# Two-axis fork wrist with its own motors

**Who needs it, and why**
- Builders and repairers of six-axis robot arms for 60 kg handling work. They want a complete wrist that they can exchange in one piece.
- The wrist tilts and rolls the tool. The host arm's forearm tube carries it and turns it as a whole.

**Performance**
- Payload: 60 kg.
- Tilt: 200 N m, 250°/s, at least 105° each way from straight.
- Roll: 105 N m, 360°/s, at least one full turn each way.
- Starts and stops may ask for twice the rated torque. Both axes must hold still without power.
- Play at the tilt axis: at most 5 arc minutes.

**Size and mass**
- Tilt axis to tool face: at most 150 mm. Tilt axis to forearm end: at most 320 mm.
- Cross-section with the wrist straight: at most 235 × 175 mm.
- Mass: at most 28 kg.

**Must fit**
- Tool face to ISO 9409-1-100-6-M8.
- Forearm: 112 mm pilot; seven M8 screws and one 8 mm pin on a 127 mm circle. Behind the joint the tube is free to 106 mm bore and 125 mm depth.
- Controller: 320 V motor bus, 24 V brake output, resolver inputs.

**Environment and service**
- Coolant spray and workshop dust: IP67 once mounted.
- Cables that flex must be changeable without draining lubricant or taking out the tilting part.

**Business**
- 1,500 a year.
- Works cost: at most €4,800. Tooling: at most €50,000.
- Maker: a machine and gear shop with a small foundry. It doesn't grind gear teeth, and it has no permanent metal moulds.

---

**1. What 60 kg asks of the two axes**

The payload weighs 589 N. At 200 N m it may hang 340 mm from the tilt axis, which is 205 mm past a tool face at 135 mm. At 105 N m it may sit 178 mm off the roll axis. Starts and stops double this to 400 and 210 N m. The speeds are 41.7 and 60 rpm.

**2. One motor in the forearm, one in the tilt**

- A tilt motor set across the fork loses. An 80 mm servo is 153 mm long; beside a 116 mm fork gap that makes 269 mm, against 235. It lies along the neck instead and projects 111.5 mm into the tube.
- Both motors in the forearm also loses: two 80 mm frames side by side need 160 mm in a 106 mm bore.
- The roll motor therefore sits in the tilt. A housed motor of the same kind, starting at the reducer, would swing its rear corner at 115 mm instead of 83 mm. That pushes the forearm joint from 290 to 322 mm. A frameless stator, 66 × 40 mm, fits a housing 76 mm square.

**3. 79:1 inside one arm of the fork**

A strain wave reducer on the tilt axis would be compact. But the size 32 set that suits the roll axis is rated at 118 N m, so this axis needs a larger and dearer one. The cost aim decides for gears from our own shop.

- Bevels of 10:51 turn the corner. 15.5:1 remains. One pair with a 17-tooth pinion of module 2.5 would need a 660 mm wheel, so there are two steps: 13:70 at module 1.5 and 17:49 at module 2.5. The total is 79.15:1.
- A 24-tooth idler bridges the first step. Without it the cross shaft stands at about 145 mm, and the bevel wheel comes within about 3 mm of the fork's gap. With it the shaft stands at 164.5 mm.
- The motor gives 3.2 × 79.15 × 0.85 = 215 N m, at 3,300 rpm for full speed. Its brake holds 3.8 × 79.15 = 300 N m.
- The idler's needle cage carries at most 2.9 kN at rated torque: (20.2 / 2.9)^(10/3) is about 640 million turns, or 30,000 h at 350 rpm.

**4. Little play without ground teeth**

The gears are 16MnCr5, case-hardened, and run without tooth grinding. Their play is set at assembly. The intermediate shaft and the idler turn on pins whose raceway lies 0.2 mm off the foot; turning the pins sets the spur meshes to about 0.03 mm. One pin serves both of the idler's meshes, so the looser of them keeps a little more. Shims set the bevels. With 0.03 mm in each, the meshes add 1.7 + 0.7 + 0.7 + 0.1 = 3.2 arc minutes at the joint.

**5. A short roll drive**

A strain wave cup set gives 80:1 in a length of 44 mm. The motor gives 1.8 × 80 × 0.75 = 108 N m at the flange, and its brake holds 160 N m. Eight M6 screws hold the flexspline by friction: 8 × 14 kN × 0.1 × 20 mm = 224 N m, close to the 210 N m peak. Two spring pins back them with 350 N m.

**6. Bearings that don't load the fork**

- A 50 × 80 × 13 crossed roller bearing in the gear arm takes all the tilt's thrust. A ball bearing floats in the cable arm. Tapers preloaded across the fork would push on a cable-arm floor only 5 mm thick.
- The same crossed roller bearing carries the tool: 2 × 589 N × 0.263 m = 310 N m of tilting moment at peak, with the payload 340 mm from the wrist centre and 178 mm off the roll axis. With the weight, its rollers see 2 × 310 / 0.0643 + 1,180 N = 10.8 kN, against a static rating of 20.9 kN.
- Gear, drive journal and tilt are clamped by six M8 of class 12.9. Two 10 mm dowels sit tight in all three.

**7. Five sand castings**

Milling the fork from solid starts with about 25 kg of aluminium. Permanent moulds aren't available, and patterns keep the tooling low. Fork, two covers, tilt housing and motor lid are A356, with 1.5° draft and 2.5 mm of stock on machined faces. In the cable arm, 12 mm ribs feed the screw bosses from the rim as they freeze. The neck is 142 mm across, which leaves 15 mm round the pilot for the M8 threads.

**8. A wet arm and a dry arm**

The gears run in oil, the reducer in grease. O-rings on the bevel lid and on the tilt motor's face keep the oil out of the cable arm and the neck.

- Two 8 mm trunks pass the motor and end at a bracket in the dry arm.
- Two flexing leads run from there, in slack loops, through a hollow journal into the tilt. They twist 125° each way at most. Both ends have plugs, small enough for the 21 mm guide.
- To change them, the cable cover and the cable journal come off. The crossed roller bearing still holds the tilt, and the oil stays in.
- Power and signal connectors differ in size, so they can't be swapped.

**9. Ends of travel**

A rubber pad stops the tilt above and a 30 × 20 mm polyurethane buffer below. They are meant for an overrun at teaching speed. At full speed the payload alone carries 60 × 0.34² × 4.36² / 2 = 66 J, which drive and brake must stop. That they do so before the ends isn't shown: the stopping angle must be worked out, and the speed near the ends limited to suit. The roll axis has no hard stop, since no cable crosses it.

**Making**

- Castings: sand cast, milled, painted.
- Spur gears: turned, hobbed, case-hardened; bores or seats ground.
- Bevels: turned, milled along their straight tooth lines, case-hardened.
- Eccentric pins: 16MnCr5, turned, case-hardened, ground.
- Journals, rotor shaft and output hub: 42CrMo4, turned, hardened under the seals, ground.
- Output housing, lock ring, clamp plate: C45, turned.
- Tool flange: 42CrMo4, turned, drilled, nickel plated with fits and threads masked.
- End shield and bevel lid: 6061-T6, turned, then milled.
- Retainer, washer ring, shim, socket plate, bracket: laser cut; the bracket is bent once.
- Gaskets: die cut. Stop pad: moulded. Cable guide: turned acetal.
- Bought: tilt motor, frameless motor, brake, resolver, reducer, bearings, seals, connectors, fasteners.

**Assembly**

1. Build the tilt complete with motor, reducer, output and tool flange.
2. Press wheel and bearing cones onto the cross shaft on the bench. Fit the shaft from the cable side and close the bevel lid.
3. Slide the tilt between the arms. Add drive journal, seal, bearing, retainer and output gear from outside.
4. Plug in the flexing leads and slide the cable journal over them.
5. Fit pins, intermediate shaft and idler; set the play; clamp the pins; close the gear cover.
6. Feed the trunks through the neck, fit the bracket, then the tilt motor with its pinion and shim.
7. Clamp the leads with the wrist straight, so that they twist almost equally both ways. Close the cable cover and fill the oil.

**Check against the brief**

- 60 kg and 200 N m at the tilt: to be tested. The motor gives 215 N m, but the overhung 13-tooth pinion is the weak spot. Its flanks are estimated at 1,450 MPa against a limit of 1,500.
- Twice rated torque: missed at the tilt by this estimate. The motor allows it, but the same pinion then sees 1,450 × √2 = 2,050 MPa; how many such starts it stands is to be tested. Before release the pinion must be supported at its free end too, and it and the idler need wider teeth; the other spur gears must be worked out for 400 N m as well. The model still has the overhung pinion, and the narrower teeth on it and the idler. At the roll: to be tested.
- 105 N m at the roll: to be tested. The reducer is rated at 118, but the motor's 108 rests on an assumed efficiency of 75% and leaves only 3%.
- Speeds: tilt met, 3,300 of the motor's 3,600 rpm. Roll to be tested: it needs 4,800 rpm, the usual limit of a size 32 reducer in grease. Its motor is ordered for that speed, but how much of its 1.8 N m is left there isn't known.
- Holding without power: met, 300 and 160 N m against 200 and 105.
- Travel: met, 120° up and 125° down against 105°, 400° each way in roll against 360°.
- Play: 3.2 arc minutes by calculation; to be tested.
- Tool face 135 mm, forearm joint 290 mm: met; 150 and 320 are allowed.
- Cross-section: met, 211.5 × 156 mm of 235 × 175.
- Forearm: met; 112 mm pilot, seven M8 and one 8 mm pin on 127 mm. The motor reaches 111.5 mm deep of 125, and its cable outlet needs a 104 mm bore of 106.
- Tool face: met; 63 mm bore, six M8 and an 8 mm pin hole on 100 mm. Controller: met; both motors are ordered with windings for the 320 V bus, and brakes and resolvers suit its other connections.
- Mass: estimated at 25 kg with oil and harness; to be weighed.
- IP67: to be tested. It depends on the forearm closing the neck.
- Changing the flexing leads: met; tilt and oil stay in place.
- 1,500 a year: not shown. They take 7,500 castings and 10,500 gears; foundry and gear shop must work out their hours.
- Cost and tooling: not costed; before release both need a calculation against €4,800 and €50,000. Sand patterns, unground teeth, our own tilt gearing and a shared bearing size serve them.

design.py (build123d, millimetres) builds the pieces and their assembly, and ends with product, the parts list, where each made piece names the folder of its shop programs. Its other words: bodies: what moves as one, the first standing still; joins: how the copies of a body hold; joints: a tree, each at 0 in the pose drawn; couples: gears, screws, belts and cables; cables: drawn only; order: each copy with the way it comes from, and how far; show: about six seconds of the product at work; stands: false if it is held, hung or bolted down; mounted: what a wall, door or bench holds; part_of: the larger machine; yearly: how many are made in a year; spec: the ratings, loads, sizes and flows of such a product; drives: what moves each axis; tools: tool points with their payload; unit: two parts of one bought reducer or screw; tolerances: datums, sizes and fits that matter, by piece. Part 1 of 4:

FILE: design.py
"""Two-axis fork wrist of a 60 kg industrial arm, with its own motors."""

import functools
import math
from collections import namedtuple

from build123d import *


# The fork's sizes count from the wrist centre: x toward the neck, y along axis 5.
# The near side (-y) holds the gears, the far side (+y) the cables; depths on both count outward.
NEAR = Plane.XZ
FAR = Plane((0, 0, 0), x_dir=(1, 0, 0), z_dir=(0, 1, 0))
CENTRE_Z = 150
LEAN = 7
SWING_UP, SWING_DOWN, ROLL = 120, 125, 400

# Shop standards
DRAFT = 1.5
SLOPE = math.tan(math.radians(DRAFT))
STOCK = 2.5  # on cast faces that are machined
BLEND, SMALL_BLEND = 3, 2  # in a casting's inside corners
LEAD_IN = 0.5
SLIP, WIDE_SLIP = 0.04, 0.1  # a pilot's play, taken off the shaft; the same on a lid's spigot
TIGHT, SHRINK = 0.04, 0.1  # interference of a press fit, and of a seat that is heated to take its piece
SEAT, BALL_SEAT = 0.02, 0.01  # interference under a taper bearing's cone, and on the other bearings' rings
CLAMP_GAP, RETAINER_GAP = 0.08, 0.1  # a crossed roller bearing's inner and outer ring stand so much proud of their seats, to cover their widths' tolerance
CUP_GRIP, PIN_GRIP = 0.05, 0.02  # holes are so much under a taper bearing's cup, and under a dowel
PIN_PLAY = 0.02  # a hole that slips over a dowel, and a close register
PILOT_OVER = 0.6  # a drill goes so much deeper than the reamer
SHIM, GASKET_SHEET, GASKET = 0.5, 0.6, 0.5  # a gasket as cut, and as its screws squeeze it
GROOVE_W, GROOVE_DEPTH = 2, 1.15  # in a face, for an O-ring of 1.5 mm cord
BARB = 0.4
# thread: pitch, tap drill, clearance hole, head diameter, key
METRIC = {3: (0.5, 2.5, 3.4, 5.5, 2.5), 4: (0.7, 3.3, 4.5, 7, 3), 5: (0.8, 4.2, 5.5, 8.5, 4), 6: (1, 5, 6.6, 10, 5), 8: (1.25, 6.8, 9, 13, 6)}


def circle(radius, angles, centre=(0, 0)):
    return [(centre[0] + radius * math.cos(math.radians(a)), centre[1] + radius * math.sin(math.radians(a))) for a in angles]


def mirrored(*points):
    return [(x, side * y) for x, y in points for side in (1, -1)]


# Axis 5 gearing, 79.15 to 1
BEVEL_PRESSURE, SPUR_PRESSURE = 20, 25
BEVEL_M, BEVEL_PINION_Z, BEVEL_WHEEL_Z, BEVEL_FACE = 2, 10, 51, 8.5
BEVEL_PINION_TOOTH, BEVEL_WHEEL_TOOTH = (0.9, 1.1, 0.15), (0.58, 1.15, -0.15)  # addendum, dedendum, thickening, in modules
SPUR_M, CROSS_Z, IDLER_Z, WHEEL_Z, CROSS_SHIFT = 1.5, 13, 24, 70, 0.35
LAST_M, PINION_Z, OUTPUT_Z, LAST_SHIFT = 2.5, 17, 49, 0.3
# Eccentric pins set the spur meshes to 0.03 of play, and shims the bevels: 3 minutes of arc at the joint.
BACKLASH = 0.015  # taken off each gear; the flanks run as hardened, since the shop grinds no teeth
MID_X, CROSS_X = LAST_M * (PINION_Z + OUTPUT_Z) / 2, 164.5
WHEEL_REACH, CROSS_REACH = SPUR_M * (WHEEL_Z + IDLER_Z) / 2, 28.25  # the idler stands further out for the shifted pinion
IDLER_RISE = math.degrees(math.acos((WHEEL_REACH ** 2 + (CROSS_X - MID_X) ** 2 - CROSS_REACH ** 2) / (2 * WHEEL_REACH * (CROSS_X - MID_X))))
IDLER_AT, = circle(WHEEL_REACH, [IDLER_RISE], (MID_X, 0))

# Bearings and seals. Taper rollers: bore, outside, width, cone, cup, roller, rollers, raceway angle, lean, apex, slant
CROSS_BEARING = (25, 47, 15, 15, 11.5, 5.2, 19, 15.996, 13.995, -65.17, 74.429)  # 32005
# The tilt's crossed roller bearing takes all its thrust into the stiff gear arm; the sealed ball bearing floats in the cable arm.
TILT_BEARING = OUTPUT_BEARING = (50, 80, 13)
FAR_BEARING, ROTOR_BEARING = (50, 72, 12), (15, 32, 9)  # 61910-2RS, 6002
NEEDLE_CAGE, SHORT_CAGE, THRUST_WASHER = (18, 24, 20), (18, 24, 12), (17, 30, 1)
CROSS_CUP_D, TILT_SEAT_D, FAR_SEAT_D = CROSS_BEARING[1] - CUP_GRIP, TILT_BEARING[1] - BALL_SEAT, FAR_BEARING[1] + PIN_PLAY
RING_SHOULDER_D = 71  # it clears a crossed roller bearing's inner ring and rollers
DRIVE_SEAL, CABLE_SEAL, ROTOR_SEAL, OUTPUT_SEAL = (55, 65, 5), (50, 62, 5), (15, 26, 7), (60, 75, 8)
LID_RING, MOTOR_RING, SPLINE_RING, DRIVE_RING, CABLE_RING = (100, 3), (74, 2), (88, 1.5), (49, 1.5), (47, 2)  # O-rings

# Fork housing, outside
ARM_R, HEAD_R, BLEND_ANGLE, TAIL_X = 70, 78, 76, 124
GAP, ARM_EDGE, HEAD_EDGE, ROOT_BLEND = 58, 5, 13, 6
NEAR_SEAM, FAR_SEAM = 87, 72
JOINT_X, NECK_X, NECK_R = 136, 290, 71
# x, near side, near shoulder, fullness, far shoulder, far face, its half height, top
BODY_ROWS = [(JOINT_X, -85, -70, 0.9, 72.5, 74, 69.5, ARM_R), (165, -85, -50, 0.92, 72.5, 74, 69.5, ARM_R), (190, -85, -38, 0.87, 71, 74, 69, ARM_R),
             (207, -84.5, -33, 0.84, 63, 74, 65, ARM_R), (222, -83, -28, 0.8, 47, 74, 53, ARM_R), (245, -75.5, -15, 0.67, 20, 74, 31, 70.5),
             (258, -72, -6, 0.58, 8, 73.5, 16, NECK_R), (272, -NECK_R, -3, 0.53, 3, NECK_R, 4, NECK_R), (NECK_X + STOCK + 2, -NECK_R, -3, 0.53, 3, NECK_R, 4, NECK_R)]
ROOT = [(140, 75), (131, 67.5), (102, 39), (91, 0)]  # x, z of the round nose between the arms
RING_R, RING_Y = 58, 56.5  # raised ring inside the far arm
BADGE_X, BADGE_Y, BADGE_SIZE, BADGE_CORNER, BADGE_TURN = 226, 83, 42, 13, 8.5
STOP_X, STOP_W = 110, 40
STOP_BLOCK = [(STOP_X, 42), (STOP_X, 70), (131, 66), (131, 56)]
STOP_PAD = [(STOP_X, 70), (93, 62), (102.5, 41), (STOP_X, 49.5)]
STOP_SCREW_Y, STOP_SCREW_Z, STOP_SEAT, STOP_BORE, STOP_TAP = 12, 55.5, 6.8, 10, (4, 10)
STOP_SHOULDER, STOP_HEAD, STOP_THREAD = (5, 6), (9, 4), (2, 8)  # shoulder screws: they squeeze the pad and seat on the fork
BUFFER_AT, BUFFER_ANGLE, BUFFER_D, BUFFER_H, BUFFER_STUD, BUFFER_TAP = (113, -41), 38, 30, 20, 10, (6, 11.5)  # lower stop
BUFFER_SEAT_D, BUFFER_BOSS = 36, (6.5, 13, 18)  # boss: radius at its tip and foot, length
SCOOP_ANGLE, SCOOP = 132, [(60, 59), (82, 59), (94, 53), (121, 53), (127, 63), (170, 63)]  # in the root, along the tilt and from its axis
MARK_D, MARK_L = 3, 8  # half-round notches that line up at each axis's zero

# Fork housing, inside
FLOOR_Y, RIM_W, CORE_R = 63, 13, 4
BOSS_Y, BOSS_R, BOSS_TOP, LIP_D, SEAL_Y, SHOULDER_Y = 55.5, 43, 74, 58, 57, 62.5
DRIVE_BOSS_R, DRIVE_BOSS_Y = 48.5, SHOULDER_Y + TILT_BEARING[2] - RETAINER_GAP
RETAINER_D, RETAINER_T, RETAINER_SINK = 99, 4, 9
RETAINER_SCREWS, RETAINER_TAP = circle(44.25, [22.5 + 45 * k for k in range(8)]), (4, 9.5)
MID_BOSS_R, MID_BOSS_Y, PAD_R = 17, 42, 15
CROSS_BOSS_R, CROSS_BOSS_Y, CROSS_BOSS_TOP, CROSS_CUP_Y, CROSS_HOLE_D, RELIEF = 31, 47, 71, 62, 24, 2
CROSS_RELIEF_D = 41
OIL_HOLES, OIL_HOLE_D, OIL_HOLE_Y = [(127, 36), (145, -42)], 12, 48
CHAMBER_R, CHAMBER_NEAR, CHAMBER_FAR, CHAMBER_EDGE = 62, 55, 38, 9
CHAMBER_FLAT, CHAMBER_FLATS = 55, (215, 245)  # two flats keep the wall behind the scoop
LOBE_X, LOBE_Y, LOBE_H = 200, 73, 72
LID_Y, LID_BORE, LID_BORE_Y, LID_ROOM_D, LID_ROOM_H, LID_ROOM_CORNER = 52, 105, 33, 133, 116.4, 12
LID_SCREWS, LID_TAP = circle(58.5, (40, 140, 220, 320)), (5, 7.5)
MOTOR_X, MOTOR_PILOT, MOTOR_PILOT_L, MOTOR_WAY_D = 248, 70, 6, 44  # 80 frame: 70 pilot, four M6 on 90
MOTOR_SCREWS, MOTOR_TAP = circle(45, (45, 135, 225, 315)), (6, 12.5)
MOTOR_RING_D, MOTOR_RING_L, MOTOR_SHIM_SIZE = 78, 1, 84  # the O-ring seals on the flange's face
NECK_BORE = 112  # pilot of the forearm tube
NECK_SCREWS, NECK_TAP = circle(63.5, [22.5 + 45 * k for k in range(1, 8)]), (8, 16)
NECK_PIN, NECK_PIN_HOLE = circle(63.5, [15]), (8, 10)  # off the screws' pitch, and too big for their holes
WINDOW, WINDOW_H = [(220, 67), (220, 54), (233, 54), (245, 41), (257, 41), (257, 54), (250, 60), (250, 67)], 44  # x, y of the cable way into the neck
BRACKET_SCREWS, BRACKET_TAP, SCREW_BOSS_R = mirrored((84, 36)), (5, 8), 7
FORK_EARTH, EARTH_TAP = (103, -41), (3, 8.5)
FEED_RIB_W, FEED_RIB_Y, RIB_DRAFT = 12, 71, 8  # ribs feed the cable arm's bosses from its rim as they freeze, and the bearing's boss through those of the clamps

# Gear cover
COVER_Y, COVER_SHOULDER_Y, COVER_CROWN_W, COVER_EDGE = 108.5, 103, 40, 13
DISC_R, DISC_SLOPE = 46, 20
COVER_ROOF_Y, COVER_PIN_R, COVER_SCREW_R, GEAR_ROOM = 100, 15, 9.5, 2
COVER_SCREWS = [(-71, 0), *mirrored((-18, 68.5), (43, 64.5), (109, 63), (179, 30))]
COVER_SEAT_Y, COVER_BORE, COVER_TAP = 96, 12, (6, 13)
DOWELS, DOWEL, DOWEL_DEPTH = [(156, 55), (-50, -50)], (6, 16), 10  # the first locates, the second stands in a slot
PLUGS, PLUG_SEAT_Y, PLUG_BORE, PLUG_THREAD = [(77, 52), (146, -28)], 103, 18, (10, 1)
PLUG_BOSS_R, PLUG_BOSS_Y, WHEEL_ROOM_D, WHEEL_ROOM_Y = 11, 95.5, 111, 96.5

# Cable cover
FAR_R, FAR_KNEE, FAR_TAIL = 68, (190, 40), (238, 24)  # x and radius of its rounded corners
FAR_RIM_W, FAR_WALL, FAR_FULL = 11.5, 4.5, 0.72
FAR_CROWN = [(-FAR_R, 103), (62, 103), (135, 90), (210, 89), (262, 86)]  # x, y
FAR_SCREWS, FAR_TAP = mirrored((-43, 43), (40, 61), (122, 61), (230, 33.5)), (5, 9.5)
FAR_SEAT_Y, FAR_BORE, FAR_BOSS_R = 76, 10, 8.5

# Shafts and gears of axis 5, as depths on the near side
JOURNAL_D, JOURNAL_SEAT, PILOT_Y = TILT_BEARING[0], TILT_BEARING[0] + BALL_SEAT, 55
GEAR_FACE = SHOULDER_Y + TILT_BEARING[2]
DRIVE_FACE, CHEEK_SPIGOT, GEAR_SPIGOT = GEAR_FACE - CLAMP_GAP, (16, 6), 14
DRIVE_SCREWS, DRIVE_TAP = circle(18.5, (0, 45, 135, 180, 225, 315)), (8, 17.5)
DRIVE_PINS, DRIVE_PIN_SIZE, DRIVE_PIN_DEPTH = circle(17.5, (90, 270)), (10, 50), 17
GEAR_RIM_Y, GEAR_WEB_Y, GEAR_Y, GEAR_RIM_D, GEAR_HUB_D, GEAR_SEAT_Y, GEAR_SEAT_D = 65, 80, 84.5, 101, 58, 83.5, 52
WHEEL_Y, WHEEL_W, WHEEL_SEAT_D, WHEEL_BORE, SPLINE_PLAY = 85.2, 10.5, 45, 39, 0.05  # the wheel is centred on the pinion's cropped teeth
WHEEL_HOLES, WHEEL_HOLE_D = circle(36.5, range(0, 360, 45)), 14
# An eccentric pin: its gear's centre and the way from there to its foot; the floor under the foot, its seat, the gear's faces, the roof over it, its screw
Pin = namedtuple("Pin", "centre turn floor seat low high roof screw")
MID_PIN, IDLER_PIN = Pin((MID_X, 0), 90, 55, 61.5, GEAR_RIM_Y, 97.3, 104.5, 45), Pin(IDLER_AT, 340, 70, 74, 76, 96, 102.5, 30)
THROW, PIN_FOOT_D, PIN_COLLAR_D, PIN_SLOT, END_PLAY = 0.2, 20, 28, (3, 2), 0.1
PIN_SCREW, PIN_SCREW_Y, PIN_SCREW_BORE = 5, 93, 9
CROSS_CONE_Y = CROSS_CUP_Y - CROSS_BEARING[2]
CROSS_BODY_D, CROSS_NECK_D, CROSS_SHIM = 32, 16.5, (25, 35, SHIM)
CROSS_FLARE_D, CROSS_FLARE_Y = 22, 70  # the neck widens toward its bearing, under the hob's run-out
BEVEL_WEB, BEVEL_BACK, BEVEL_HUB, BEVEL_HUB_D, BEVEL_KEY = -13, -19, -35, 40, (8, 7, 20)
BEVEL_NECK_D, PINION_HUB_D, PINION_HUB, PINION_FLOOR, PINION_END = 15, 26, -57, -59.5, -77  # from the cones' apex
PINION_PIN, PINION_PIN_AT = (4, 24), -68
LID_D, LID_FLAT, LID_T, LID_GROOVE = 128, 112, 6, (LID_RING[0], 43, 3.9)  # groove: floor, place, width
LID_CUP_Y = -BEVEL_HUB + SHIM + CROSS_BEARING[2]
CABLE_SCREWS, CABLE_TAP, CABLE_SCREW_BORE = circle(19, (45, 135, 225, 315)), (5, 10), 9.5
FAR_BEARING_Y, CABLE_BORE, CABLE_HEAD_D, CABLE_HEAD_Y, CABLE_SEAT_Y = 63, 25, 57, 79, 73.5
CABLE_FLOOR_Y, CABLE_GROOVE = 47, (CABLE_RING[0], 50, 2.65)
GUIDE_BORE, GUIDE_LIP_D, GUIDE_LIP_T, GUIDE_FLARE, GUIDE_FOOT, GUIDE_CATCH = 21, 28, 1.5, 2, 65, 68
BRACKET_X, BRACKET_T, BRACKET_FOOT, BRACKET_H, BRACKET_W, BRACKET_EARS = 68, 1.5, 23, 23, 56, (14, 86)
TRUNK_LANES, TRUNK_CLAMPS = (-5, -15), [(34, -7), (14, 27)]  # z of the two trunks, and their clamps' screws on the bevel lid
LEAD_CLAMP_R, LEAD_CLAMP_ANGLES = 53, (-40, 40)
LEAD_CLAMPS, POST_H, POST_STUD, POST_TAP, CLAMP_TAP, CLAMP_BAND, CLAMP_REACH = circle(LEAD_CLAMP_R, LEAD_CLAMP_ANGLES), 10, 8, (4, 9.5), (4, 7), 1.2, 8
# The axis 6 leads have a plug at each end: on the bracket, and on a plate in the tilt's cheek. Power and signal differ in size, and a cut corner keys each.
POWER_SOCKET, SIGNAL_SOCKET = SOCKET_SIZES = (14, 10), (16, 7.5)  # six poles at 4.2 pitch, and ten at 3
SOCKET_FRONT, SOCKET_BACK, SOCKET_WALL, SOCKET_KEY, PLUG_L, TONGUE_L = 5.5, 5.5, 0.8, 2, 10, 8.5  # short sockets with solder lugs leave the cores room to turn in the tilt
SOCKET_Y, SOCKET_Z, CHEEK_SOCKETS = 86.5, 15, (5, -5.75)
PLATE_D, PLATE_SCREWS, PLATE_TAP, PLATE_HEAD_ROOM = 49.4, circle(19, (0, 180)), (3, 5.5), 6

# Axis 5 motor, from its flange face
MOTOR_SIZE, MOTOR_FLAT, MOTOR_WAIST, MOTOR_CORNER_R = 80, 45, 39.5, 52
MOTOR_FLANGE_T, MOTOR_BODY_L, MOTOR_CAP_L = 9, 102, 138
MOTOR_TAIL_D, MOTOR_TAIL_L, MOTOR_TAIL_UP, MOTOR_LID_T = 48, 153, 13, 2
LEAD_BOX, LEAD_BOX_AT, LEAD_BOX_SCREWS = (38, 5, 24), 31, [(x, z) for x in (-15.5, 15.5) for z in (23, 39)]
MOTOR_DIMPLES, MOTOR_DIMPLE = [(-12, 87), (12, 87)], (3, 2)
OUTLET, OUTLET_AT, OUTLET_LEADS = (8, 18, 12), (10, 55.5), (5.5, 14.5)  # the flying leads leave a block on the far flat, outside the neck
MOTOR_BORE, MOTOR_ROTOR_D, MOTOR_STACK, MOTOR_SHAFT, MOTOR_JOURNAL = 72, 46, (22, 73), 16, 20
MOTOR_FRONT_BEARING, MOTOR_REAR_BEARING, MOTOR_BRAKE, MOTOR_RESOLVER = (0, 12), (104, 116), (81, 102), (119, 134)
MOTOR_BEARING_D, MOTOR_WINDING_L = 42, 7
MOTOR_CAP_SCREWS, MOTOR_LID_SCREWS = [(x, y, seat) for x in (-35, 35) for y, seat in ((19, 135), (-19, 127))], [(-17.5, 108), (17.5, 133)]

# The tilt counts along its own z, from the wrist centre toward the lid
TILT_SIZE, TILT_CORNER, TILT_TOP, TILT_LID_TOP, TILT_LID_EDGE = 76, 14, 31.5, 74, 3
CHEEK_R, CHEEK_Y = 29, 54
LUG_W, LUG_Y, LUG_TOP = 31, 51, 65
TILT_SCREWS, TILT_TAP, TILT_SEAT, TILT_NOTCH = mirrored((-27, 27), (27, 27)), (4, 10), 48, 10
BREATHER_AT, BREATHER_TAP = (6, 66.5), (5, 9)
# Axis 6 motor
STATOR_D, STATOR_BORE, STATOR_Z, STATOR_L, WINDING_D, WINDING_L = 66, 41, -18, 40, 59, 5
ROTOR_D, ROTOR_BORE, COLLAR_D = 40, 18, 20
TILT_FLOOR, TILT_ROOM_D, FRONT_BOSS_D, FRONT_BOSS_TOP, FRONT_BEARING_Z, FRONT_LIP_D = -33, 63, 42, -20, -28.5, 23
WINDING_ROOM, WINDING_ROOM_Z = (38.5, 64.5), -26  # machined, for 2.75 of air round the end winding
HUB_ROOM_D, HUB_ROOM_Z = 40, -37.5
SHIELD_TOP, SHIELD_SPIGOT_L, SHIELD_FOOT, SHIELD_LIP_D, SHIELD_HUB_D, SHIELD_RELIEF_D, SHIELD_RELIEF_Z = 38, 3, 23.5, 28, 38, 62, 30
SHIELD_SCREWS, SHIELD_TAP, SHIELD_SEAT, SHIELD_BORE = mirrored((-32, 20), (32, 20)), (3, 8), 34.5, 6.2
SHIELD_PIN, SHIELD_PIN_SIZE, SHIELD_PIN_DEPTH = (10.5, 46), (3, 8), 5
ROTOR_SPRING = (26.4, 31.6, 0.6, 1.6)  # bore, outside, sheet, fitted height; it is 2.9 high when free
BRAKE_Z, RESOLVER_PILOT_L = 36.5, 1.5
REAR_BEARING_Z = BRAKE_Z - ROTOR_SPRING[3] - ROTOR_BEARING[2]
BRAKE_D, BRAKE_L, BRAKE_BORE, BRAKE_KEY, BRAKE_KEY_Z = 52, 21, 12, (4, 4, 10), 44.5
BRAKE_SCREWS = circle(22, (30, 150, 270))
RESOLVER_D, RESOLVER_L, RESOLVER_FLANGE, RESOLVER_BORE, RESOLVER_ROTOR_D = 37, 11, 3, 10, 20
RESOLVER_Z = BRAKE_Z + BRAKE_L
DUCTS, DUCT_D, DUCT_NOTCH_Z, BUSH_D, BUSH_BORE, SOCKET_ROOM_D, SOCKET_ROOM_Y = [(5, 40), (-5, 40)], 8, 21, 7, 5.4, 26, 36  # power, signal
EARTH_AT, EARTH_TAG, EARTH_BARREL = (7.5, 28.3), (3.2, 6, 0.8), (5, 3, 6)  # barrel: place, diameter, height
LID_ROOM_R, LID_WALL = 31, 4
# Strain wave set, size 32, and the output
SPLINE_Z, SPLINE_D, SPLINE_W, PITCH_D = -59, 110, 14, 81.28
SPLINE_CIRCLE, SPLINE_TURN, SPLINE_TAP = 50, 15, (5, 14)
SPLINE_SCREWS = circle(SPLINE_CIRCLE, range(SPLINE_TURN, 360, 30))
REGISTER_D, REGISTER_L, REGISTER_GAP = 116, 3, 60  # two lips on each neighbour centre the circular spline on its h7 outside
CUP_ROOM_D, CUP_ROOM_H = 85, 3.5
TILT_FOOT, TILT_FLANGE_TOP = SPLINE_Z + SPLINE_W, -33
CUP_Z, CUP_BOSS_D, CUP_WALL, CUP_BORE = -82.8, 52, 0.012 * PITCH_D, 26
CUP_BOSS_T = 7 * CUP_WALL
CUP_CIRCLE, CUP_TAP, CUP_WASHER_T, CUP_PIN_SIZE = 20, (6, 10.5), 3, (5, 20)
CUP_SCREWS, CUP_PINS = circle(CUP_CIRCLE, range(0, 360, 45)), circle(CUP_CIRCLE, (22.5, 202.5))
WAVE_TOP, WAVE_HUB_D, WAVE_BORE, WAVE_KEY, WAVE_KEY_Z, END_TAP = -38.8, 34, 14, (5, 5, 12), -49, (5, 11.5)
WAVE_SLEEVE_D, WAVE_LIP, OLDHAM_T, OLDHAM_TONGUE, OLDHAM_FLOAT = 24, (28, 1.5), 2.5, (6, 2), 0.5
END_WASHER = (5.5, 18, 2)
NOSE_TAPER_Z, NOSE_SEAT_Z, NOSE_D, NOSE_END, NOSE_FLUTE_D = -72, -80, 96, -112, 10
OUTPUT_BEARING_Z, OUTPUT_SEAL_Z = -102, -104
OUTPUT_BEARING_TOP = OUTPUT_BEARING_Z + OUTPUT_BEARING[2]
LOCK_THREAD, LOCK_TOP, LOCK_RELIEF, LOCK_BORE, LOCK_HOLES, LOCK_HOLE_D = (84, 1), -83.3, 2, 69, circle(38, (0, 90, 180, 270)), 3
CLAMP_D, HUB_DISC_D, HUB_DISC_Z = 60, 90, -113
# Tool flange to ISO 9409-1-100-6-M8
FLANGE_Z, FLANGE_T, FLANGE_RIM_T, FLANGE_D, FLANGE_BORE, FLANGE_SPIGOT_L = -135, 12, 7, 125, 63, 3
FLANGE_BACK_D = 110
TOOL_HOLES, TOOL_PIN, TOOL_PIN_D = circle(50, range(30, 360, 60)), circle(50, [0]), 8
FLANGE_SCREWS, FLANGE_SCREW_BORE = circle(39, [group + k for group in (60, 180, 300) for k in (-24, -8, 8, 24)]), (9.5, 5.5)
FLANGE_PIN, FLANGE_PIN_SIZE, FLANGE_PIN_DEPTH = circle(39, [0]), (5, 12), 6.5

# Harness
TRUNK_D, TRUNK_NECK_Y = 8, 44.5  # in the neck the trunks lie on the motor, 4 inside the forearm's pilot
POWER_LEAD_D, SIGNAL_LEAD_D = LEAD_DS = 6.5, 5  # phases and earth of 0.75 mm2 with the brake pair; four screened pairs
STRAND_D = 2  # the flexing leads have no jacket: their high-flex cores and pairs lie side by side, taped together only in the clamp
CORE_STAGGER = 2.5  # a core that lies deeper in its duct starts so many times lower on its socket
POWER_PLUG, SIGNAL_PLUG = (22, 52), (18, 46)
POWER_PLUGS_AT, SIGNAL_PLUGS_AT = [(298, 303, -74), (320, 309, -74)], [(340, 314, -74), (330, 160, 170)]

BASE = (Align.CENTER, Align.CENTER, Align.MIN)
HANG = (Align.CENTER, Align.CENTER, Align.MAX)


# ---------------------------------------------------------------- sketches and features

def contour(*corners):
    """Radius and height round a turned section, from its corners: diameter, height and, where it has one, a chamfer."""
    points = [Vector(c[0] / 2, c[1]) for c in corners]
    out = []
    for k, (corner, here) in enumerate(zip(corners, points)):
        beside = (points[k - 1], points[(k + 1) % len(points)])
        out += [here + (p - here).normalized() * corner[2] for p in beside] if len(corner) > 2 else [here]
    return [(round(p.X, 4), round(p.Y, 4)) for p in out]


def section(points):
    return Face(Wire.make_polygon([(r, 0, z) for r, z in points]))


def turn(points, mode=Mode.ADD):
    revolve(section(points), axis=Axis.Z, mode=mode)


def sink(places, points):
    """Cuts a turned hollow at each place; the places lie on the work plane of the caller."""
    with Locations(*places):
        add(Solid.revolve(section(points), 360, Axis.Z), mode=Mode.SUBTRACT)


def drilled_depth(size, depth):
    return depth + 2 * METRIC[size][0]


def tapped(size, depth, flat=False):
    core, floor = METRIC[size][1], drilled_depth(size, depth)
    return contour((0, 1), (size, 1), (size, -depth), (core, -depth), (core, -floor), (0, -floor - (0 if flat else 0.3 * core)))


def bored(d, depth, above=1, lead_in=0):
    mouth = [(d + 2 * lead_in, above), (d + 2 * lead_in, 0), (d, -lead_in)] if lead_in else [(d, above)]
    return contour((0, above), *mouth, (d, -depth), (0, -depth))


def reamer_pilot(d):
    return round(d) - 0.2


def reamed(d, depth, flat=False):
    pilot, floor = reamer_pilot(d), depth + PILOT_OVER
    return contour((0, 1), (d, 1), (d, -depth), (pilot, -depth), (pilot, -floor), (0, -floor - (0 if flat else 0.3 * pilot)))


def face_groove(ring):
    bore, outside = ring[0], ring[0] + 2 * GROOVE_W
    return contour((bore, 1), (outside, 1), (outside, -GROOVE_DEPTH), (bore, -GROOVE_DEPTH))


def from_below(x, y, z):
    return Plane((x, y, z), z_dir=(0, 0, -1))


def mouths(places, outline, reach=10):
    """Where each screw's notch opens: straight out through the nearest edge."""
    ways = [outline.outer_wire().closest_points(Vector(p))[0] - Vector(p) for p in places]
    return [tuple(Vector(p) + way.normalized() * reach)[:2] for p, way in zip(places, ways)]


def cut_notches(places, outline, width, seat):
    with BuildSketch() as notches:
        for place, mouth in zip(places, mouths(places, outline)):
            SlotArc(Edge.make_line(place, mouth), width)
    extrude(Plane.XY.offset(seat) * notches.sketch, amount=40, dir=(0, 0, 1), mode=Mode.SUBTRACT)


def lying_at(builder, z):
    return builder.edges().filter_by(lambda edge: abs(edge.bounding_box().min.Z - z) + edge.bounding_box().size.Z < 0.01)


def clearance(size, depth):
    return bored(METRIC[size][2], depth)


def pin_slot(at, d, toward=(0, 0)):
    """A dowel holds its piece against turning only: its hole is drawn out toward the pilot or pin that locates."""
    with BuildSketch() as slot:
        with Locations(at):
            SlotOverall(d + 0.6, d + PIN_PLAY, rotation=math.degrees(math.atan2(at[1] - toward[1], at[0] - toward[0])))
    return slot.face()


def keyway(bore, key):
    """The slot through a hub, on +x: its width and how far it reaches from the axis."""
    return key[0], bore / 2 + 0.4 * key[1] + 0.3


def key_floor(shaft, key):
    return shaft / 2 - 0.6 * key[1]


def cut_keyway(bore, key):
    width, reach = keyway(bore, key)
    Box(reach, width, 400, align=(Align.MIN, Align.CENTER, Align.CENTER), mode=Mode.SUBTRACT)


def key_plane(shaft, key, z):
    return Plane((key_floor(shaft, key), 0, z), x_dir=(0, 0, 1), z_dir=(1, 0, 0))


def cut_key_seat(shaft, key, z):
    with BuildSketch() as seat:
        SlotOverall(key[2], key[0])
    extrude(key_plane(shaft, key, z) * seat.face(), amount=key[1], mode=Mode.SUBTRACT)


def involute(angle):
    return math.tan(angle) - angle


def half_tooth(module, teeth, pressure, thickening, radius):
    """Half the angle that a tooth takes up at this radius."""
    base = module * teeth / 2 * math.cos(pressure)
    return (math.pi / 2 + thickening - BACKLASH / module) / teeth + involute(pressure) - involute(math.acos(min(base / radius, 1)))


def tip_d(module, teeth, shift=0):
    return module * (teeth + 2 + 2 * shift)


def gear_outline(module, teeth, shift=0, play=0):
    """A spur gear with round roots and a tooth on +x; play is added on each flank."""
    tip = tip_d(module, teeth, shift) / 2
    root, pitch, pressure = tip - 2.25 * module, 2 * math.pi / teeth, math.radians(SPUR_PRESSURE)
    foot = max(module * teeth / 2 * math.cos(pressure), root + 0.15 * module)
    radii = [foot + (tip - foot) * share for share in (0, 0.15, 0.4, 0.7, 1)]
    flank = [(r, half_tooth(module, teeth, pressure, 2 * shift * math.tan(pressure) + 2 * play / module / math.cos(pressure), r)) for r in radii]
    edges = []
    for k in range(teeth):
        at = lambda r, angle: Vector(r * math.cos(k * pitch + angle), r * math.sin(k * pitch + angle))
        rising, falling = [at(r, -a) for r, a in flank], [at(r, a) for r, a in flank[::-1]]
        edges += [Edge.make_spline(rising), Edge.make_line(rising[-1], falling[0]), Edge.make_spline(falling),
                  Edge.make_three_point_arc(falling[-1], at(root, pitch / 2), at(foot, pitch - flank[0][1]))]
    return Face(Wire(edges))


CONE_LENGTH = BEVEL_M * math.hypot(BEVEL_PINION_Z, BEVEL_WHEEL_Z) / 2
TOE = 1 - BEVEL_FACE / CONE_LENGTH


def bevel_point(teeth, height, side=0, tooth=None):
    """On the back cone, so many modules over the pitch cone: the middle of the gap on +x, or its flank. The apex is the origin."""
    cone = math.asin(BEVEL_M * teeth / 2 / CONE_LENGTH)
    virtual = teeth / math.cos(cone)
    radius = BEVEL_M * (virtual / 2 + height)
    angle = side * (math.pi / virtual - half_tooth(BEVEL_M, virtual, math.radians(BEVEL_PRESSURE), tooth[2], radius)) / math.cos(cone) if side else 0
    across = radius * math.cos(cone)
    return Vector(across * math.cos(angle), across * math.sin(angle), -CONE_LENGTH * math.cos(cone) + BEVEL_M * height * math.sin(cone))


BEVEL_ROOT = 0.5  # the height of the round root, in modules


def bevel_gap(teeth, tooth):
    """One gap of a straight bevel gear: every line of it runs to the apex."""
    along = bevel_point(teeth, 0).normalized()
    foot = -tooth[1] + BEVEL_ROOT
    heights = [foot + (tooth[0] + 0.1 - foot) * k / 6 for k in range(7)]
    wires = []
    for distance in (0.9 * TOE * CONE_LENGTH, 1.06 * CONE_LENGTH):
        flat = lambda p: p * (distance / p.dot(along))
        left, right = ([flat(bevel_point(teeth, h, side, tooth)) for h in heights] for side in (1, -1))
        root = Edge.make_three_point_arc(right[0], flat(bevel_point(teeth, -tooth[1])), left[0])
        mouth = flat(bevel_point(teeth, tooth[0] + 0.6))
        wires.append(Wire([root, Edge.make_spline(left), Edge.make_line(left[-1], mouth), Edge.make_line(mouth, right[-1]), Edge.make_spline(right[::-1])]))
    return Solid.make_loft(wires, ruled=True)


def steps(first, last, count):
    return [first + (last - first) * k / count for k in range(count + 1)]


def faired(rows, x):
    """The row at x, on curves through the given rows that never overshoot them."""
    rates = [[(v - u) / (b[0] - a[0]) for u, v in zip(a, b)] for a, b in zip(rows, rows[1:])]
    slopes = [rates[0], *([2 * p * q / (p + q) if p * q > 0 else 0 for p, q in zip(a, b)] for a, b in zip(rates, rates[1:])), rates[-1]]
    k = max([0] + [i for i, row in enumerate(rows[:-1]) if row[0] <= x])
    span = rows[k + 1][0] - rows[k][0]
    t = (x - rows[k][0]) / span
    return [(1 + 2 * t) * (1 - t) ** 2 * a + t * (1 - t) ** 2 * span * p + t * t * (3 - 2 * t) * b + t * t * (t - 1) * span * q
            for a, b, p, q in zip(rows[k], rows[k + 1], slopes[k], slopes[k + 1])]


def near_outline(inset=0):
    """The gear arm and its cover: a round head, a hollow blend, straight flanks and a round tail."""
    head, flank, angle = HEAD_R - inset, ARM_R - inset, math.radians(BLEND_ANGLE)
    blend_x = (HEAD_R + (HEAD_R * math.sin(angle) - ARM_R) / (1 - math.sin(angle))) * math.cos(angle)
    (x, y), = circle(head, [BLEND_ANGLE])
    upper = [Edge.make_tangent_arc((x, y), (math.sin(angle), -math.cos(angle)), (blend_x, flank)), Edge.make_line((blend_x, flank), (TAIL_X, flank))]
    return Face(Wire([Edge.make_three_point_arc((x, y), (-head, 0), (x, -y)), *(edge.mirror(Plane.XZ) for edge in upper),
                      Edge.make_three_point_arc((TAIL_X, -flank), (TAIL_X + flank, 0), (TAIL_X, flank)), *upper]))


KNEE_CENTRE = (FAR_KNEE[0], FAR_R - FAR_KNEE[1])
FAR_SLANT = math.degrees(math.acos((FAR_KNEE[1] - FAR_TAIL[1]) / math.dist(KNEE_CENTRE, (FAR_TAIL[0], 0))) - math.atan2(KNEE_CENTRE[1], FAR_TAIL[0] - FAR_KNEE[0]))


def far_outline(inset=0):
    """The cable cover: a round head, straight flanks and a tail that tapers toward the neck."""
    head = circle(FAR_R - inset, (90, 180, 270))
    knee = circle(FAR_KNEE[1] - inset, (FAR_SLANT, (FAR_SLANT + 90) / 2, 90), KNEE_CENTRE)
    tail = circle(FAR_TAIL[1] - inset, (-FAR_SLANT, 0, FAR_SLANT), (FAR_TAIL[0], 0))
    upper = [Edge.make_line(tail[2], knee[0]), Edge.make_three_point_arc(*knee), Edge.make_line(knee[2], head[0])]
    return Face(Wire([Edge.make_three_point_arc(*head), *(edge.mirror(Plane.XZ) for edge in upper[::-1]), Edge.make_three_point_arc(*tail), *upper]))


def tilt_outline(inset=0):
    """The axis 6 motor: a square with bevelled corners, without the lug over the cable ducts."""
    with BuildSketch() as outline:
        Rectangle(TILT_SIZE - 2 * inset, TILT_SIZE - 2 * inset)
        chamfer(outline.vertices(), TILT_CORNER - 0.586 * inset)
        fillet(outline.vertices(), 5)
    return outline.face()


def lug_outline(inset=0):
    with BuildSketch() as outline:
        RectangleRounded(LUG_W - 2 * inset, LUG_Y - inset, 6 - inset / 2, align=(Align.CENTER, Align.MIN))
    return outline.face()


def shield_outline():
    with BuildSketch() as outline:
        add([tilt_outline(), lug_outline()])
        fillet([v for v in outline.vertices() if abs(abs(v.X) - LUG_W / 2) + abs(v.Y - TILT_SIZE / 2) < 0.01], 5.5)
    return outline.face()


def lid_outline(d, height, corner=0):
    with BuildSketch() as outline:
        Circle(d / 2)
        Rectangle(2 * d, height, mode=Mode.INTERSECT)
        if corner:
            fillet([v for v in outline.vertices() if abs(v.Y) > 1], corner)
    return outline.face()


def far_opening(inset):
    """The far outline, drawn in and led round the screws."""
    with BuildSketch() as opening:
        add(far_outline(inset))
        with Locations(*FAR_SCREWS):
            Circle(SCREW_BOSS_R + inset - FAR_RIM_W + 1, mode=Mode.SUBTRACT)
    return opening.face()


# ---------------------------------------------------------------- fork

def body_section(x, near, near_shoulder, fullness, far_shoulder, far, far_height, top):
    edges = []
    for side in (1, -1):
        at = lambda y, z: Vector(x, y, side * z)
        run, drop = far - far_shoulder, top - far_height
        edges += [Edge.make_bezier(at(near, 0), at(near + SLOPE * fullness * top, fullness * top), at(near_shoulder + fullness * (near - near_shoulder), top), at(near_shoulder, top)),
                  Edge.make_line(at(near_shoulder, top), at(far_shoulder, top)),
                  Edge.make_bezier(at(far_shoulder, top), at(far_shoulder + 0.52 * run, top), at(far - (0.28 - 0.26 * drop / top) * run, far_height + 0.53 * drop), at(far, far_height)),
                  Edge.make_line(at(far, far_height), at(far + SLOPE * far_height, 0))]
    return Wire(edges)


def scoop():
    """Room for the nose and the tool flange, until the buffer is squeezed to half its height."""
    with BuildSketch(Plane.XZ) as side:
        Polygon((0, SCOOP[0][0]), *[(r, z) for z, r in SCOOP], (0, SCOOP[-1][0]), align=None)
        fillet(side.vertices().filter_by(lambda v: 1 < abs(v.X) and SCOOP[0][0] < v.Y + v.Z < SCOOP[-1][0]), BLEND)
    return Rot(0, 270 - SCOOP_ANGLE, 0) * Rot(0, 0, 135) * Solid.revolve(side.sketch.face(), 90, Axis.Z)


@functools.cache
def fork_skin():
    """The fork as cast, before its rooms are cored: it has stock on both seams and on the neck's face."""
    with BuildPart() as fork:
        with BuildSketch(FAR.offset(FAR_SEAM + STOCK + 2)):
            Circle(ARM_R)
            Rectangle(JOINT_X, 2 * ARM_R, align=(Align.MIN, Align.CENTER))
        extrude(amount=-(FAR_SEAM + STOCK + 2 + GAP + 20))
        with BuildPart(mode=Mode.SUBTRACT) as gap:
            with BuildSketch(NEAR.offset(-GAP)):
                with BuildLine():
                    Spline(*ROOT, *[(x, -z) for x, z in ROOT[-2::-1]])
                    Polyline((ROOT[0][0], -ROOT[0][1]), (-2 * ARM_R, -ROOT[0][1]), (-2 * ARM_R, ROOT[0][1]), ROOT[0])
                make_face()
            extrude(amount=2 * GAP)
            fillet(gap.edges().filter_by(GeomType.BSPLINE), ROOT_BLEND)
        fillet([e for e in fork.edges() if abs(abs(e.center().Y) - GAP) < 0.01 and e.geom_type in (GeomType.LINE, GeomType.CIRCLE)], ARM_EDGE)
        with BuildPart(mode=Mode.PRIVATE) as gear_arm:
            extrude(NEAR.offset(GAP + 2) * near_outline(), amount=NEAR_SEAM + STOCK + 2 - GAP - 2, dir=NEAR.z_dir)
            fillet(gear_arm.edges().group_by(Axis.Y)[-1], HEAD_EDGE)
        add(gear_arm.part)
        add(Solid.make_loft([body_section(*faired(BODY_ROWS, x)) for x in steps(JOINT_X, BODY_ROWS[-1][0], 24)]))
        with BuildSketch(Plane((BADGE_X, -BADGE_Y, 0), x_dir=(1, 0, 0), z_dir=(0, -1, 0)).rotated((0, 0, BADGE_TURN))):
            RectangleRounded(BADGE_SIZE, BADGE_SIZE, BADGE_CORNER)
        extrude(amount=-16, taper=-18)
        fillet(fork.edges(Select.NEW), SMALL_BLEND)
        with BuildPart(mode=Mode.PRIVATE) as stop:
            with BuildSketch(NEAR):
                Polygon(*STOP_BLOCK[::-1], align=None)
            extrude(amount=STOP_W / 2, both=True)
        add(stop.part)
        fillet(fork.edges(Select.NEW).sort_by(Axis.X)[1:], BLEND)
        with BuildSketch(FAR.offset(RING_Y)):
            Circle(RING_R)
        extrude(amount=3, taper=-30)
        for side, seal in ((NEAR, DRIVE_SEAL), (FAR, CABLE_SEAL)):
            with BuildSketch(side.offset(BOSS_Y)):
                Circle(seal[1] / 2 + 5)
            extrude(amount=4, taper=-45)
        with BuildSketch(NEAR.offset(MID_BOSS_Y)):
            with Locations((MID_X + 12, 0)):
                SlotCenterToCenter(24, 2 * MID_BOSS_R)
        extrude(amount=GAP - MID_BOSS_Y + 1, taper=-5)
        fillet(fork.edges(Select.NEW), BLEND)
        add(scoop(), mode=Mode.SUBTRACT)
    return fork.part


def floor_boss(foot, radius, top, bore=0):
    """It stands on the floor of either arm, blended all round."""
    with BuildSketch(Plane.XZ) as boss:
        Polygon((bore / 2, BOSS_Y - 8), (foot + 9, BOSS_Y - 8), (foot + 9, FLOOR_Y), (foot, FLOOR_Y), (radius, top), (bore / 2, top), align=None)
        fillet([v for v in boss.vertices() if min(abs(v.X - foot), abs(v.X - radius)) < 0.01], BLEND if bore else SMALL_BLEND)
    return Solid.revolve(boss.sketch.face(), 360, Axis.Z)


def bearing_boss(radius, top):
    """Round a tilt bearing, with its cored hole."""
    return floor_boss(radius, radius, top, LIP_D - 2 * STOCK)


@functools.cache
def gear_room():
    """The core in the near arm, in the frame of that side."""
    with BuildPart() as room:
        extrude(Plane.XY.offset(FLOOR_Y) * near_outline(RIM_W), amount=NEAR_SEAM + 30 - FLOOR_Y, dir=(0, 0, 1))
        fillet(room.edges().group_by(Axis.Z)[0], CORE_R)
        with Locations((0, 0, BOSS_Y - 5)):
            Cylinder(LIP_D / 2 - STOCK, FLOOR_Y, align=BASE)
        add(bearing_boss(DRIVE_BOSS_R, DRIVE_BOSS_Y + STOCK), mode=Mode.SUBTRACT)
        with Locations((0, 0, SHOULDER_Y + STOCK)):
            Cylinder(TILT_BEARING[1] / 2 - STOCK, TILT_BEARING[2] + 1, align=BASE)
        add(Pos(*IDLER_AT) * floor_boss(PAD_R + 3, PAD_R, IDLER_PIN.seat + STOCK), mode=Mode.SUBTRACT)
        add(Pos(CROSS_X, 0) * floor_boss(CROSS_BOSS_R + 3, CROSS_BOSS_R - 5, CROSS_BOSS_TOP), mode=Mode.SUBTRACT)
    return room.part


@functools.cache
def cable_room():
    """The core in the far arm, in the frame of that side."""
    with BuildPart() as room:
        extrude(Plane.XY.offset(FLOOR_Y) * far_outline(FAR_RIM_W), amount=FAR_SEAM + 30 - FLOOR_Y, dir=(0, 0, 1))
        fillet(room.edges().group_by(Axis.Z)[0], CORE_R)
        with Locations((0, 0, BOSS_Y - 5)):
            Cylinder(LIP_D / 2 - STOCK, FLOOR_Y - 20, align=BASE)
        add(bearing_boss(BOSS_R, BOSS_TOP), mode=Mode.SUBTRACT)
        with Locations((0, 0, FLOOR_Y - 1)):
            with Locations(*FAR_SCREWS, *BRACKET_SCREWS, *LEAD_CLAMPS, FORK_EARTH):
                Cone(SCREW_BOSS_R + 2, SCREW_BOSS_R, FAR_SEAM + STOCK - FLOOR_Y + 1, align=BASE, mode=Mode.SUBTRACT)
        with BuildSketch(Plane.XY.offset(FEED_RIB_Y)):
            for x, y in (*BRACKET_SCREWS, *LEAD_CLAMPS, FORK_EARTH):
                with Locations((x, (y + math.copysign(FAR_R, y)) / 2)):
                    Rectangle(FEED_RIB_W, FAR_R - abs(y))
        extrude(amount=FLOOR_Y - 1 - FEED_RIB_Y, taper=-RIB_DRAFT, mode=Mode.SUBTRACT)
        with BuildSketch(Plane.XY.offset(FEED_RIB_Y)):
            with Locations(*[Rot(0, 0, angle) * Pos(LEAD_CLAMP_R, 0) for angle in LEAD_CLAMP_ANGLES]):
                Rectangle(LEAD_CLAMP_R - BOSS_R + BLEND, FEED_RIB_W, align=(Align.MAX, Align.CENTER))
        extrude(amount=FLOOR_Y - 1 - FEED_RIB_Y, taper=-RIB_DRAFT, mode=Mode.SUBTRACT)
        extrude(Pos(CROSS_X, 0, LID_Y + STOCK) * lid_outline(LID_ROOM_D - 2 * STOCK, LID_ROOM_H - 2 * STOCK, LID_ROOM_CORNER), amount=FLOOR_Y + CORE_R - LID_Y)
    return room.part


STOP_SCREWS = [Plane((STOP_X, y, STOP_SCREW_Z), z_dir=(-1, 0, 0)) for y in (-STOP_SCREW_Y, STOP_SCREW_Y)]
BUFFER_PLANE = Plane((BUFFER_AT[0], 0, BUFFER_AT[1]), x_dir=(0, 1, 0), z_dir=(-math.cos(math.radians(BUFFER_ANGLE)), 0, -math.sin(math.radians(BUFFER_ANGLE))))


@functools.cache
def bevel_room():
    """The core round the bevel gears, with the neck and the ways that lead to it."""
    with BuildPart() as room:
        with BuildSketch(NEAR.offset(CHAMBER_NEAR)) as side:
            with Locations((CROSS_X, 0)):
                Circle(CHAMBER_R)
                Rectangle(CHAMBER_R, 2 * CHAMBER_R, align=(Align.MIN, Align.CENTER))
            for angle in CHAMBER_FLATS:
                with Locations(*circle(CHAMBER_FLAT, [angle], (CROSS_X, 0))):
                    Rectangle(CHAMBER_R, 2 * CHAMBER_R, rotation=angle, align=(Align.MIN, Align.CENTER), mode=Mode.SUBTRACT)
            fillet(side.vertices().filter_by(lambda v: abs(v.X - CROSS_X) > 1 and abs(v.Y) > 1), 2 * CHAMBER_EDGE)
        extrude(amount=-CHAMBER_NEAR - CHAMBER_FAR)
        fillet(room.edges().group_by(Axis.Y)[0] + room.edges().group_by(Axis.Y)[-1], CHAMBER_EDGE)
        with BuildPart(mode=Mode.PRIVATE) as lobe:
            with Locations((LOBE_X, -LOBE_Y, 0)):
                Box(CROSS_X + CHAMBER_R - 1 - LOBE_X, 40, LOBE_H, align=(Align.MIN, Align.MIN, Align.CENTER))
            fillet(lobe.edges(), CHAMBER_EDGE)
        add(lobe.part)
        with Locations(BUFFER_PLANE):
            Cone(*BUFFER_BOSS, align=HANG, mode=Mode.SUBTRACT)
        with Locations(NEAR):
            with Locations((CROSS_X, 0, CROSS_BOSS_Y)):
                Cone(CROSS_BOSS_R - 2, CROSS_BOSS_R + 3, CHAMBER_NEAR + 1 - CROSS_BOSS_Y, align=BASE, mode=Mode.SUBTRACT)
            with Locations((CROSS_X, 0, CROSS_CUP_Y - STOCK)):
                Cylinder(CROSS_BEARING[1] / 2 - STOCK, 20, align=HANG)
        with Locations(FAR):
            with Locations((CROSS_X, 0, CHAMBER_FAR - 2)):
                Cylinder(LID_BORE / 2 - STOCK, FLOOR_Y - CHAMBER_FAR, align=BASE)
        with Locations(Plane.YZ.offset(MOTOR_X + STOCK)):
            Cylinder(MOTOR_WAY_D / 2, MOTOR_X - CROSS_X, align=HANG)
            Cylinder(NECK_BORE / 2 - STOCK, NECK_X - MOTOR_X + 35, align=BASE)
        fillet(room.edges().filter_by(lambda e: e.is_closed and abs(e.center().X - MOTOR_X - STOCK) < 0.01).sort_by(SortBy.LENGTH)[-1], BLEND)
        with BuildPart(mode=Mode.PRIVATE) as window:
            with BuildSketch():
                Polygon(*WINDOW, align=None)
            extrude(amount=WINDOW_H / 2, both=True)
            fillet(window.edges(), 2.5)
        add(window.part)
    return room.part


def journal_bore(top, seat, seal, mouth):
    """Bearing seat, seal seat and lip, from outside; the seal's mouth lies below the shoulder where that is relieved."""
    relief = [(RING_SHOULDER_D, SHOULDER_Y), (RING_SHOULDER_D, mouth)] if mouth < SHOULDER_Y else []
    return contour((0, top), (seat + 2 * LEAD_IN, top), (seat, top - LEAD_IN), (seat, SHOULDER_Y), *relief, (seal[1], mouth, LEAD_IN), (seal[1], SEAL_Y), (LIP_D, SEAL_Y), (LIP_D, BOSS_Y - 1), (0, BOSS_Y - 1))


DRIVE_BORE, FAR_JOURNAL_BORE = (DRIVE_BOSS_Y, TILT_SEAT_D, DRIVE_SEAL, SEAL_Y + DRIVE_SEAL[2]), (BOSS_TOP, FAR_SEAT_D, CABLE_SEAL, SHOULDER_Y)
PINS, PIN_SEAT_D = (MID_PIN, IDLER_PIN), PIN_COLLAR_D + 4


def pin_axis(pin):
    return circle(THROW, [pin.turn], pin.centre)[0]


def pin_tap(pin):
    return PIN_SCREW, pin.floor - PIN_SCREW_Y + pin.screw + 1.5 * METRIC[PIN_SCREW][0]

def make_fork_housing():
    with BuildPart() as fork:
        add(fork_skin())
        for room in (NEAR * gear_room(), FAR * cable_room(), bevel_room()):
            add(room, mode=Mode.SUBTRACT)
        # the gear side
        extrude(NEAR.offset(NEAR_SEAM) * near_outline(-1), amount=10, dir=NEAR.z_dir, mode=Mode.SUBTRACT)
        with Locations(NEAR):
            sink([(0, 0, DRIVE_BOSS_Y)], bored(2 * DRIVE_BOSS_R + 2, 0, above=2 * STOCK))
            sink([(0, 0)], journal_bore(*DRIVE_BORE))
            sink([(*p, DRIVE_BOSS_Y) for p in RETAINER_SCREWS], tapped(*RETAINER_TAP))
            for pin in PINS:
                sink([(*pin_axis(pin), pin.seat)], bored(PIN_SEAT_D, 0, above=2 * STOCK))
                sink([(*pin_axis(pin), pin.seat)], bored(PIN_FOOT_D, pin.seat - pin.floor, lead_in=LEAD_IN))
                sink([(*pin_axis(pin), pin.floor)], tapped(*pin_tap(pin), flat=True))
            sink([(CROSS_X, 0)], contour((0, NEAR_SEAM), (CROSS_HOLE_D, NEAR_SEAM), (CROSS_HOLE_D, CROSS_CUP_Y + RELIEF), (CROSS_RELIEF_D, CROSS_CUP_Y + RELIEF), (CROSS_RELIEF_D, CROSS_CUP_Y),
                                         (CROSS_CUP_D, CROSS_CUP_Y), (CROSS_CUP_D, CROSS_BOSS_Y - 1), (0, CROSS_BOSS_Y - 1)))
            sink([(*p, FLOOR_Y) for p in OIL_HOLES], bored(OIL_HOLE_D, FLOOR_Y - OIL_HOLE_Y))
            sink([(*p, NEAR_SEAM) for p in COVER_SCREWS], tapped(*COVER_TAP))
            sink([(*p, NEAR_SEAM) for p in DOWELS], reamed(DOWEL[0] - PIN_GRIP, DOWEL_DEPTH))
        # the cable side
        with BuildSketch(FAR.offset(FAR_SEAM)):
            Rectangle(2 * NECK_X + 20, 3 * ARM_R)
            Circle(BOSS_R + 2, mode=Mode.SUBTRACT)
        extrude(amount=20, mode=Mode.SUBTRACT)
        with Locations(FAR):
            sink([(0, 0)], journal_bore(*FAR_JOURNAL_BORE))
            sink([(-ARM_R, 0, FAR_SEAM)], bored(MARK_D, FAR_SEAM - GAP))
            sink([(CROSS_X, 0, LID_Y)], bored(LID_BORE, LID_Y - LID_BORE_Y, lead_in=2 * LEAD_IN))
            sink([(CROSS_X + x, y, LID_Y) for x, y in LID_SCREWS], tapped(*LID_TAP, flat=True))
            sink([(*p, FAR_SEAM) for p in FAR_SCREWS], tapped(*FAR_TAP))
            sink([(*p, FAR_SEAM) for p in BRACKET_SCREWS], tapped(*BRACKET_TAP))
            sink([(*p, FAR_SEAM) for p in LEAD_CLAMPS], tapped(*POST_TAP))
            sink([(*FORK_EARTH, FAR_SEAM)], tapped(*EARTH_TAP))
        extrude(FAR * Pos(CROSS_X, 0, LID_Y) * lid_outline(LID_ROOM_D, LID_ROOM_H, LID_ROOM_CORNER), amount=FAR_SEAM, mode=Mode.SUBTRACT)
        # the neck
        split(bisect_by=Plane.YZ.offset(NECK_X), keep=Keep.BOTTOM)
        with Locations(Plane.YZ):
            sink([(0, 0, NECK_X)], bored(NECK_BORE, NECK_X - MOTOR_X, lead_in=2 * LEAD_IN))
            sink([(0, 0, MOTOR_X - MOTOR_RING_L)], bored(MOTOR_PILOT, MOTOR_PILOT_L - MOTOR_RING_L, lead_in=LEAD_IN))
            sink([(0, 0, MOTOR_X)], bored(MOTOR_RING_D, MOTOR_RING_L))
            sink([(*p, MOTOR_X) for p in MOTOR_SCREWS], tapped(*MOTOR_TAP))
            sink([(*p, NECK_X) for p in NECK_SCREWS], tapped(*NECK_TAP))
            sink([(*p, NECK_X) for p in NECK_PIN], reamed(*NECK_PIN_HOLE))
        # the stops
        sink(STOP_SCREWS, tapped(*STOP_TAP))
        sink([BUFFER_PLANE], bored(BUFFER_SEAT_D, 0, above=BUFFER_H))
        sink([BUFFER_PLANE], tapped(*BUFFER_TAP))
    return fork.part


def thrust_face(pin):
    """Where the cover holds the washer over a gear."""
    return pin.high + THRUST_WASHER[2] + 2 * END_PLAY


def gear_cover_skin():
    rim = NEAR_SEAM - STOCK
    with BuildPart() as cover:
        loft([Plane.XY.offset(y) * near_outline(inset) for inset, y in ((0, rim), ((COVER_SHOULDER_Y - rim) * SLOPE, COVER_SHOULDER_Y), (COVER_CROWN_W, COVER_Y))], ruled=True)
        fillet(lying_at(cover, COVER_SHOULDER_Y), COVER_EDGE)
        with BuildSketch(Plane.XY.offset(COVER_Y)):
            Circle(DISC_R)
        extrude(amount=-4, taper=-DISC_SLOPE)
    return cover.part


def gear_cover_room():
    rim = NEAR_SEAM - STOCK
    with BuildPart() as room:
        loft([Plane.XY.offset(y) * near_outline(inset) for inset, y in ((RIM_W - 0.3, rim - 1), (RIM_W + 0.7, COVER_ROOF_Y - 1), (COVER_CROWN_W, COVER_ROOF_Y + 3))], ruled=True)
        fillet(lying_at(room, COVER_ROOF_Y - 1), CORE_R)
        bosses = [(COVER_SCREWS, COVER_SCREW_R, rim - 2), *(([pin.centre], COVER_PIN_R, thrust_face(pin) - STOCK) for pin in PINS), (PLUGS, PLUG_BOSS_R, PLUG_BOSS_Y)]
        for places, radius, foot in bosses:
            with Locations(*[(*p, foot) for p in places]):
                Cone(radius, radius + 0.08 * (COVER_Y - foot), COVER_Y - foot, align=BASE, mode=Mode.SUBTRACT)
        fillet([e for e in lying_at(room, COVER_ROOF_Y + 3) if e.is_closed], BLEND)
    return room.part


THRUST_FACE_DS = (2 * (COVER_PIN_R + GEAR_ROOM), tip_d(SPUR_M, IDLER_Z) + 2 * GEAR_ROOM)
COVER_DOWEL_DEPTH = DOWEL[1] - DOWEL_DEPTH + 1


def make_gear_cover():
    """It carries the pins' outer ends, so it lies on the fork metal to metal, with anaerobic flange sealant."""
    with BuildPart() as cover:
        add(gear_cover_skin())
        add(gear_cover_room(), mode=Mode.SUBTRACT)
        split(bisect_by=Plane.XY.offset(NEAR_SEAM), keep=Keep.TOP)
        sink([from_below(MID_X, 0, WHEEL_ROOM_Y)], bored(WHEEL_ROOM_D, 0, above=2 * STOCK))
        for pin, face_d in zip(PINS, THRUST_FACE_DS):
            face = [from_below(*pin_axis(pin), thrust_face(pin))]
            sink(face, bored(face_d, 0, above=thrust_face(pin) - NEAR_SEAM))
            sink(face, bored(THRUST_WASHER[0], pin.roof - thrust_face(pin), lead_in=LEAD_IN))
        sink([from_below(*DOWELS[0], NEAR_SEAM)], reamed(DOWEL[0] + PIN_PLAY, COVER_DOWEL_DEPTH))
        extrude(Plane.XY.offset(NEAR_SEAM) * pin_slot(DOWELS[1], DOWEL[0], DOWELS[0]), amount=COVER_DOWEL_DEPTH, mode=Mode.SUBTRACT)
        cut_notches(COVER_SCREWS, near_outline(), COVER_BORE, COVER_SEAT_Y)
        sink([(*p, COVER_SEAT_Y) for p in COVER_SCREWS], clearance(COVER_TAP[0], 10))
        sink([(*p, PLUG_SEAT_Y) for p in PLUGS], bored(PLUG_BORE, 0, above=10))
        sink([(*p, PLUG_SEAT_Y) for p in PLUGS], bored(PLUG_THREAD[0], PLUG_SEAT_Y - PLUG_BOSS_Y + 1))
    return cover.part


def make_bearing_retainer():
    """It clamps the outer ring of the tilt's crossed roller bearing."""
    with BuildPart() as retainer:
        Cylinder(RETAINER_D / 2, RETAINER_T, align=BASE)
        Hole(RING_SHOULDER_D / 2)
        with Locations(*[(*p, RETAINER_T) for p in RETAINER_SCREWS]):
            CounterSinkHole(METRIC[RETAINER_TAP[0]][2] / 2, RETAINER_SINK / 2, counter_sink_angle=90)
    return retainer.part


def far_half_height(x, inset):
    slant = math.radians(FAR_SLANT)
    knee, tail = FAR_KNEE[1] - inset, FAR_TAIL[1] - inset
    if x < FAR_KNEE[0]:
        return math.sqrt((FAR_R - inset) ** 2 - min(x, 0) ** 2)
    if x < FAR_KNEE[0] + knee * math.cos(slant):
        return KNEE_CENTRE[1] + math.sqrt(knee ** 2 - (x - FAR_KNEE[0]) ** 2)
    if x < FAR_TAIL[0] + tail * math.cos(slant):
        return (tail - (x - FAR_TAIL[0]) * math.cos(slant)) / math.sin(slant)
    return math.sqrt(tail ** 2 - (x - FAR_TAIL[0]) ** 2)


def far_dome(inset, wall, rim):
    """The cable cover's outside, or the room under it: high over the cable loop and low behind."""
    head, tail = FAR_R - inset, FAR_TAIL[1] - inset
    stations = [-head * math.cos(math.radians(a)) for a in steps(5, 90, 8)] + steps(13, FAR_TAIL[0] + 0.55 * tail, 19) + [FAR_TAIL[0] + tail * k for k in (0.75, 0.89, 0.97)]
    wires = []
    for x in stations:
        half = far_half_height(x, inset)
        end = min(half / head, 1) ** 0.55 if x < 0 else min(half / 45, 1) ** 0.4
        top = rim + (faired(FAR_CROWN, x)[1] - wall - rim) * end
        sides = [Edge.make_bezier((x, s * half, rim), (x, s * (half - 3 * SLOPE * (top - rim)), rim + FAR_FULL * (top - rim)), (x, s * FAR_FULL * half, top), (x, 0, top)) for s in (1, -1)]
        wires.append(Wire([*sides, Edge.make_line((x, half, rim), (x, -half, rim))]))
    return Solid.make_loft(wires)


FAR_RIM = FAR_SEAM + GASKET


def cable_cover_skin():
    return far_dome(0, 0, FAR_RIM - STOCK)


def cable_cover_room():
    rim = FAR_RIM - STOCK
    with BuildPart() as room:
        add(far_dome(FAR_RIM_W - 2, FAR_WALL, rim - 1))
        with Locations(*[(*p, rim - 2) for p in FAR_SCREWS]):
            Cone(FAR_BOSS_R, FAR_BOSS_R + 2, 35, align=BASE, mode=Mode.SUBTRACT)
    return room.part
